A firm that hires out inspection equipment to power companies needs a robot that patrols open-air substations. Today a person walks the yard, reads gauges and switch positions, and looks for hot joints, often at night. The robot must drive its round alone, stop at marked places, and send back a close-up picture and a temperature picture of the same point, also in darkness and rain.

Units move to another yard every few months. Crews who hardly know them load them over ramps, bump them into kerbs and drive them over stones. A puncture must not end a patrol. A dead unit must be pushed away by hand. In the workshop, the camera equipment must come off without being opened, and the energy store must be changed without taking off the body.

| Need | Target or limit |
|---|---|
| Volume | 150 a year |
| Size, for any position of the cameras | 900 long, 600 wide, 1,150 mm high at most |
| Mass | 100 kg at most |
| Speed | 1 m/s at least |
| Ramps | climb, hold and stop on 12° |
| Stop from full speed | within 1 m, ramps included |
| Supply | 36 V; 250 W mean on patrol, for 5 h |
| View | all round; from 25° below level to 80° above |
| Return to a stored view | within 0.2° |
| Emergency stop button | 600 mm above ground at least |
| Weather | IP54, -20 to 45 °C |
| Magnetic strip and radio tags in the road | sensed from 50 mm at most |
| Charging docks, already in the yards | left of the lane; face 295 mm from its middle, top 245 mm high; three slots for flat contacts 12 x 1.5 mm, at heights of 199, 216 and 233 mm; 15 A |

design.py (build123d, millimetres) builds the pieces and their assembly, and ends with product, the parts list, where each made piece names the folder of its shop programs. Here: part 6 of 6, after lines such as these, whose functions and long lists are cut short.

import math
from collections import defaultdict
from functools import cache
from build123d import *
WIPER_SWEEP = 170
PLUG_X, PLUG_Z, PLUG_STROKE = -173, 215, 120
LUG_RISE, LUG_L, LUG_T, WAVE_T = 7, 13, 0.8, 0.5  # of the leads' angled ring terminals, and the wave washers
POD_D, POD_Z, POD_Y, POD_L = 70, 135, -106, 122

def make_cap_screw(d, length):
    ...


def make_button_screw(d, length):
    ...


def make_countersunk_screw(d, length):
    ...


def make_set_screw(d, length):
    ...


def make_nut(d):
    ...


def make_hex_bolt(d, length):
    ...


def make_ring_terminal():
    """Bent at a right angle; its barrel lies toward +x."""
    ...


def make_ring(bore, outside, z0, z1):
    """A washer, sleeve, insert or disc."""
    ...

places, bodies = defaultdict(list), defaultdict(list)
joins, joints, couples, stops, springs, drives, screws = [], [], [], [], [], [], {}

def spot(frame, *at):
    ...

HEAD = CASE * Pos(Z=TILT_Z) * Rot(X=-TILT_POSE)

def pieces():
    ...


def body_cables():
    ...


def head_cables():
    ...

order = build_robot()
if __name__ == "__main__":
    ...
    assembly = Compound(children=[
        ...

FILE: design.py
        *[at * make_cap_screw(6, 16) for at in places["Cap screw M6x16"]],  # Cap screw M6x16
        *[at * make_cap_screw(3, 8) for at in places["Cap screw M3x8"]],  # Cap screw M3x8
        *[at * make_hex_bolt(4, 35) for at in places["Terminal bolt"]],  # Terminal bolt
        *[at * make_nut(4) for at in places["Terminal nut"]],  # Terminal nut
        *[at * make_ring(4.3, 9, 0, WAVE_T) for at in places["Wave washer"]],  # Wave washer
        *[at * make_ring_terminal() for at in places["Ring terminal"]],  # Ring terminal
        places["Nut M5"][0] * make_nut(5),  # Nut M5-1
        *[at * make_cap_screw(4, 35) for at in places["Cap screw M4x35"]],  # Cap screw M4x35
        *[at * make_cap_screw(3, 10) for at in places["Cap screw M3x10"]],  # Cap screw M3x10
        *[at * make_cap_screw(4, 12) for at in places["Cap screw M4x12"]],  # Cap screw M4x12
        *[at * make_cap_screw(4, 45) for at in places["Cap screw M4x45"]],  # Cap screw M4x45
        *[at * make_button_screw(4, 8) for at in places["Button screw M4x8"]],  # Button screw M4x8
        *[at * make_nut(4) for at in places["Nut M4"]],  # Nut M4
        *[at * make_button_screw(5, 10) for at in places["Button screw M5x10"]],  # Button screw M5x10
        *[at * make_button_screw(6, 10) for at in places["Button screw M6x10"]],  # Button screw M6x10
        *[at * make_button_screw(3, 6) for at in places["Button screw M3x6"]],  # Button screw M3x6
        *[at * make_button_screw(4, 10) for at in places["Button screw M4x10"]],  # Button screw M4x10
        *[at * make_button_screw(4, 12) for at in places["Button screw M4x12"]],  # Button screw M4x12
        *[at * make_button_screw(4, 35) for at in places["Button screw M4x35"]],  # Button screw M4x35
        *[at * make_button_screw(6, 16) for at in places["Button screw M6x16"]],  # Button screw M6x16
        *[at * make_button_screw(6, 20) for at in places["Button screw M6x20"]],  # Button screw M6x20
        *[at * make_button_screw(6, 35) for at in places["Button screw M6x35"]],  # Button screw M6x35
        *[at * make_button_screw(8, 16) for at in places["Axle screw"]],  # Axle screw
        *[at * make_nut(8) for at in places["Nut M8"]],  # Nut M8
        *[at * make_button_screw(6, 12) for at in places["Shell screw"]],  # Shell screw
        *[at * make_cap_screw(4, 10) for at in places["Cap screw M4x10"]],  # Cap screw M4x10
        *[at * make_countersunk_screw(3, 10) for at in places["Countersunk screw M3x10"]],  # Countersunk screw M3x10
        *[at * make_countersunk_screw(3, 8) for at in places["Countersunk screw M3x8"]],  # Countersunk screw M3x8
        *[at * make_set_screw(4, 4) for at in places["Set screw M4x4"]],  # Set screw M4x4
        *[at * make_cap_screw(5, 20) for at in places["Cap screw M5x20"]],  # Cap screw M5x20
        *[at * make_button_screw(5, 16) for at in places["Button screw M5x16"]],  # Button screw M5x16
        *[at * make_set_screw(6, 12) for at in places["Set screw M6x12"]],  # Set screw M6x12
        *[at * make_countersunk_screw(6, 16) for at in places["Countersunk screw M6x16"]],  # Countersunk screw M6x16
        *[at * make_countersunk_screw(4, 12) for at in places["Countersunk screw M4x12"]],  # Countersunk screw M4x12
        *[at * make_countersunk_screw(4, 10) for at in places["Countersunk screw M4x10"]],  # Countersunk screw M4x10
        *[at * make_countersunk_screw(4, 16) for at in places["Countersunk screw M4x16"]],  # Countersunk screw M4x16
        *[at * make_button_screw(3, 20) for at in places["Button screw M3x20"]],  # Button screw M3x20
        places["Set screw M3x6"][0] * make_set_screw(3, 6),  # Set screw M3x6-1
        *[at * make_button_screw(3, 12) for at in places["Button screw M3x12"]],  # Button screw M3x12
        *[at * make_cap_screw(5, 85) for at in places["Cap screw M5x85"]],  # Cap screw M5x85
    ])

    product = {
        "name": "Substation patrol robot",
        "yearly": 150,
        "pieces": pieces(),
        "bodies": dict(bodies),
        "joins": joins,
        "joints": joints,
        "stops": stops,
        "couples": couples,
        "springs": springs,
        "followers": [{"joint": "flap", "between": ["Flap-1", "Carrier front-1"], "toward": -1}],  # its weight and the magnets shut it
        "drives": drives,
        "tools": [{"on": "Face plate-1", "at": spot(HEAD, 0, 0, POD_Z), "payload_kg": 0}],
        "rolls": {"along": [-1, 0, 0], "wheels": [["left wheel", "Tyre-1"], ["right wheel", "Tyre-2"], ["left caster wheel", "Caster wheel-1"], ["right caster wheel", "Caster wheel-2"]]},
        # Supply rails
        #   36 V, 40 A   battery with protection board, through the 40 A fuse and the contactor to the drivers; 6 mm2 all the way out and back. 16 A rated, 48 A for the seconds of a peak
        #   36 V, 5 A    from the 10 A fuse through the main switch to the power board, 1.5 mm2
        #   24 V, 5 A    power board: pan-tilt board's logic and the head by the slip ring (3 A fuse); control board for brakes, contactor, stop relay, fan, guide sensor and tag reader (2 A fuse)
        #   24 V motors  from that rail through the stop relay: pan, tilt and wiper by the slip ring (3 A fuse), push rod (2 A fuse)
        #   12 V, 3 A    power board: computer, wireless bridge, sonars;   5 V and 3.3 V are made on the control board and the pan-tilt board
        #   charge       15 A; three blades (return, charge, shore supply), brass bolts and 2.5 mm2 to the battery's fused charge port, which gives no current back
        #   service      the socket on the right ledge has the blades' three poles, for a hand charger or a carried pack, and a fourth that brings 24 V, 1 A to the release switch
        #   frame        bonded to the battery's minus by 6 mm2 on a stud of its own; the conductive strap leads the yard's charge from both to the road
        # Drives, sensors and stops
        #   wheel motors   servo drivers, 8 A rated and 24 A peak; phases and brake in the 6 mm cable, encoder in the 4 mm one
        #   wheel brakes   control board, one switched 24 V output in each driver's cable, fed through the stop relay; 13.5 N m at each wheel, 15 with the gears' friction.
        #                  A ramp of 15 degrees asks 11.6 to hold, and lifts the casters at 16.8; the drivers limit braking and backing to 14, so no stop lifts them
        #   release switch, while it is held, changes both brakes over from that output to the service socket's 24 V and return, so that a dead robot can be pushed; unplugged, they are on again.
        #                  The board switches the returns, so one contact takes the brakes' common plus and one each brake's return; six cores to the right driver, three on to the left
        #   stop button    opens the stop relay. One instant contact cuts the motor rail (pan, tilt, wiper, push rod), which the control board senses; the other makes both
        #                  servo drivers ramp down at 1.5 m/s2, or downhill at what their limit leaves. A second later the third drops the contactor, which cuts both drivers, and lets the brakes fall
        #   battery        its protection board reports charge, current, voltage and temperature on the control board's CAN bus
        #   push rod       control board's bridge, 24 V 1.4 A; two dock switches and the home switch on its inputs
        #   guide sensor, tag reader, four sonars, fan   control board, a cable each;   speaker: computer;   antennas: wireless bridge
        #   pan and tilt   pan-tilt board's two stepper drivers, 2 A rms; coils and encoder in one cable each; home switches on its inputs
        #   head           both 24 V rails, Ethernet and RS-485 through slip ring, pan-tilt board, slack coil, tilt shaft and M12 plug (two pins for each rail and
        #                  for the return) to the video server, which feeds cameras, heater and lamps
        #   wiper          its driver takes motor rail and RS-485 from the video server's terminals; two leads to the motor, and one cable to its encoder
        # Plugs, the fixed leads' ring terminals, the battery leads' spare length, and the ties that hold the fixed runs to tray and column are left out
        "cables": body_cables() + head_cables(),
        "order": order,
        "show": [{"move": {"roll": 500, "pan": -90}, "seconds": 2}, {"move": {"pan": 25, "tilt": 45}, "seconds": 2}, {"light": True, "seconds": 0.5},
                 {"move": {"wiper": WIPER_SWEEP, "tilt": -25}, "seconds": 1.5}, {"move": {"wiper": 0, "tilt": 0, "pan": 0, "plug": PLUG_STROKE}, "seconds": 1.5}],
        "spec": {"grams": 80000,
                 "size": [784, 512, 979], "volts": 36, "watts": 250, "run_hours": 5, "hot": {"Head heater-1": 35},
                 "ip": 54},  # head and pan-tilt unit are sealed; aprons close the body below and over the tyres, its vents are filtered, and its boards varnished
    }
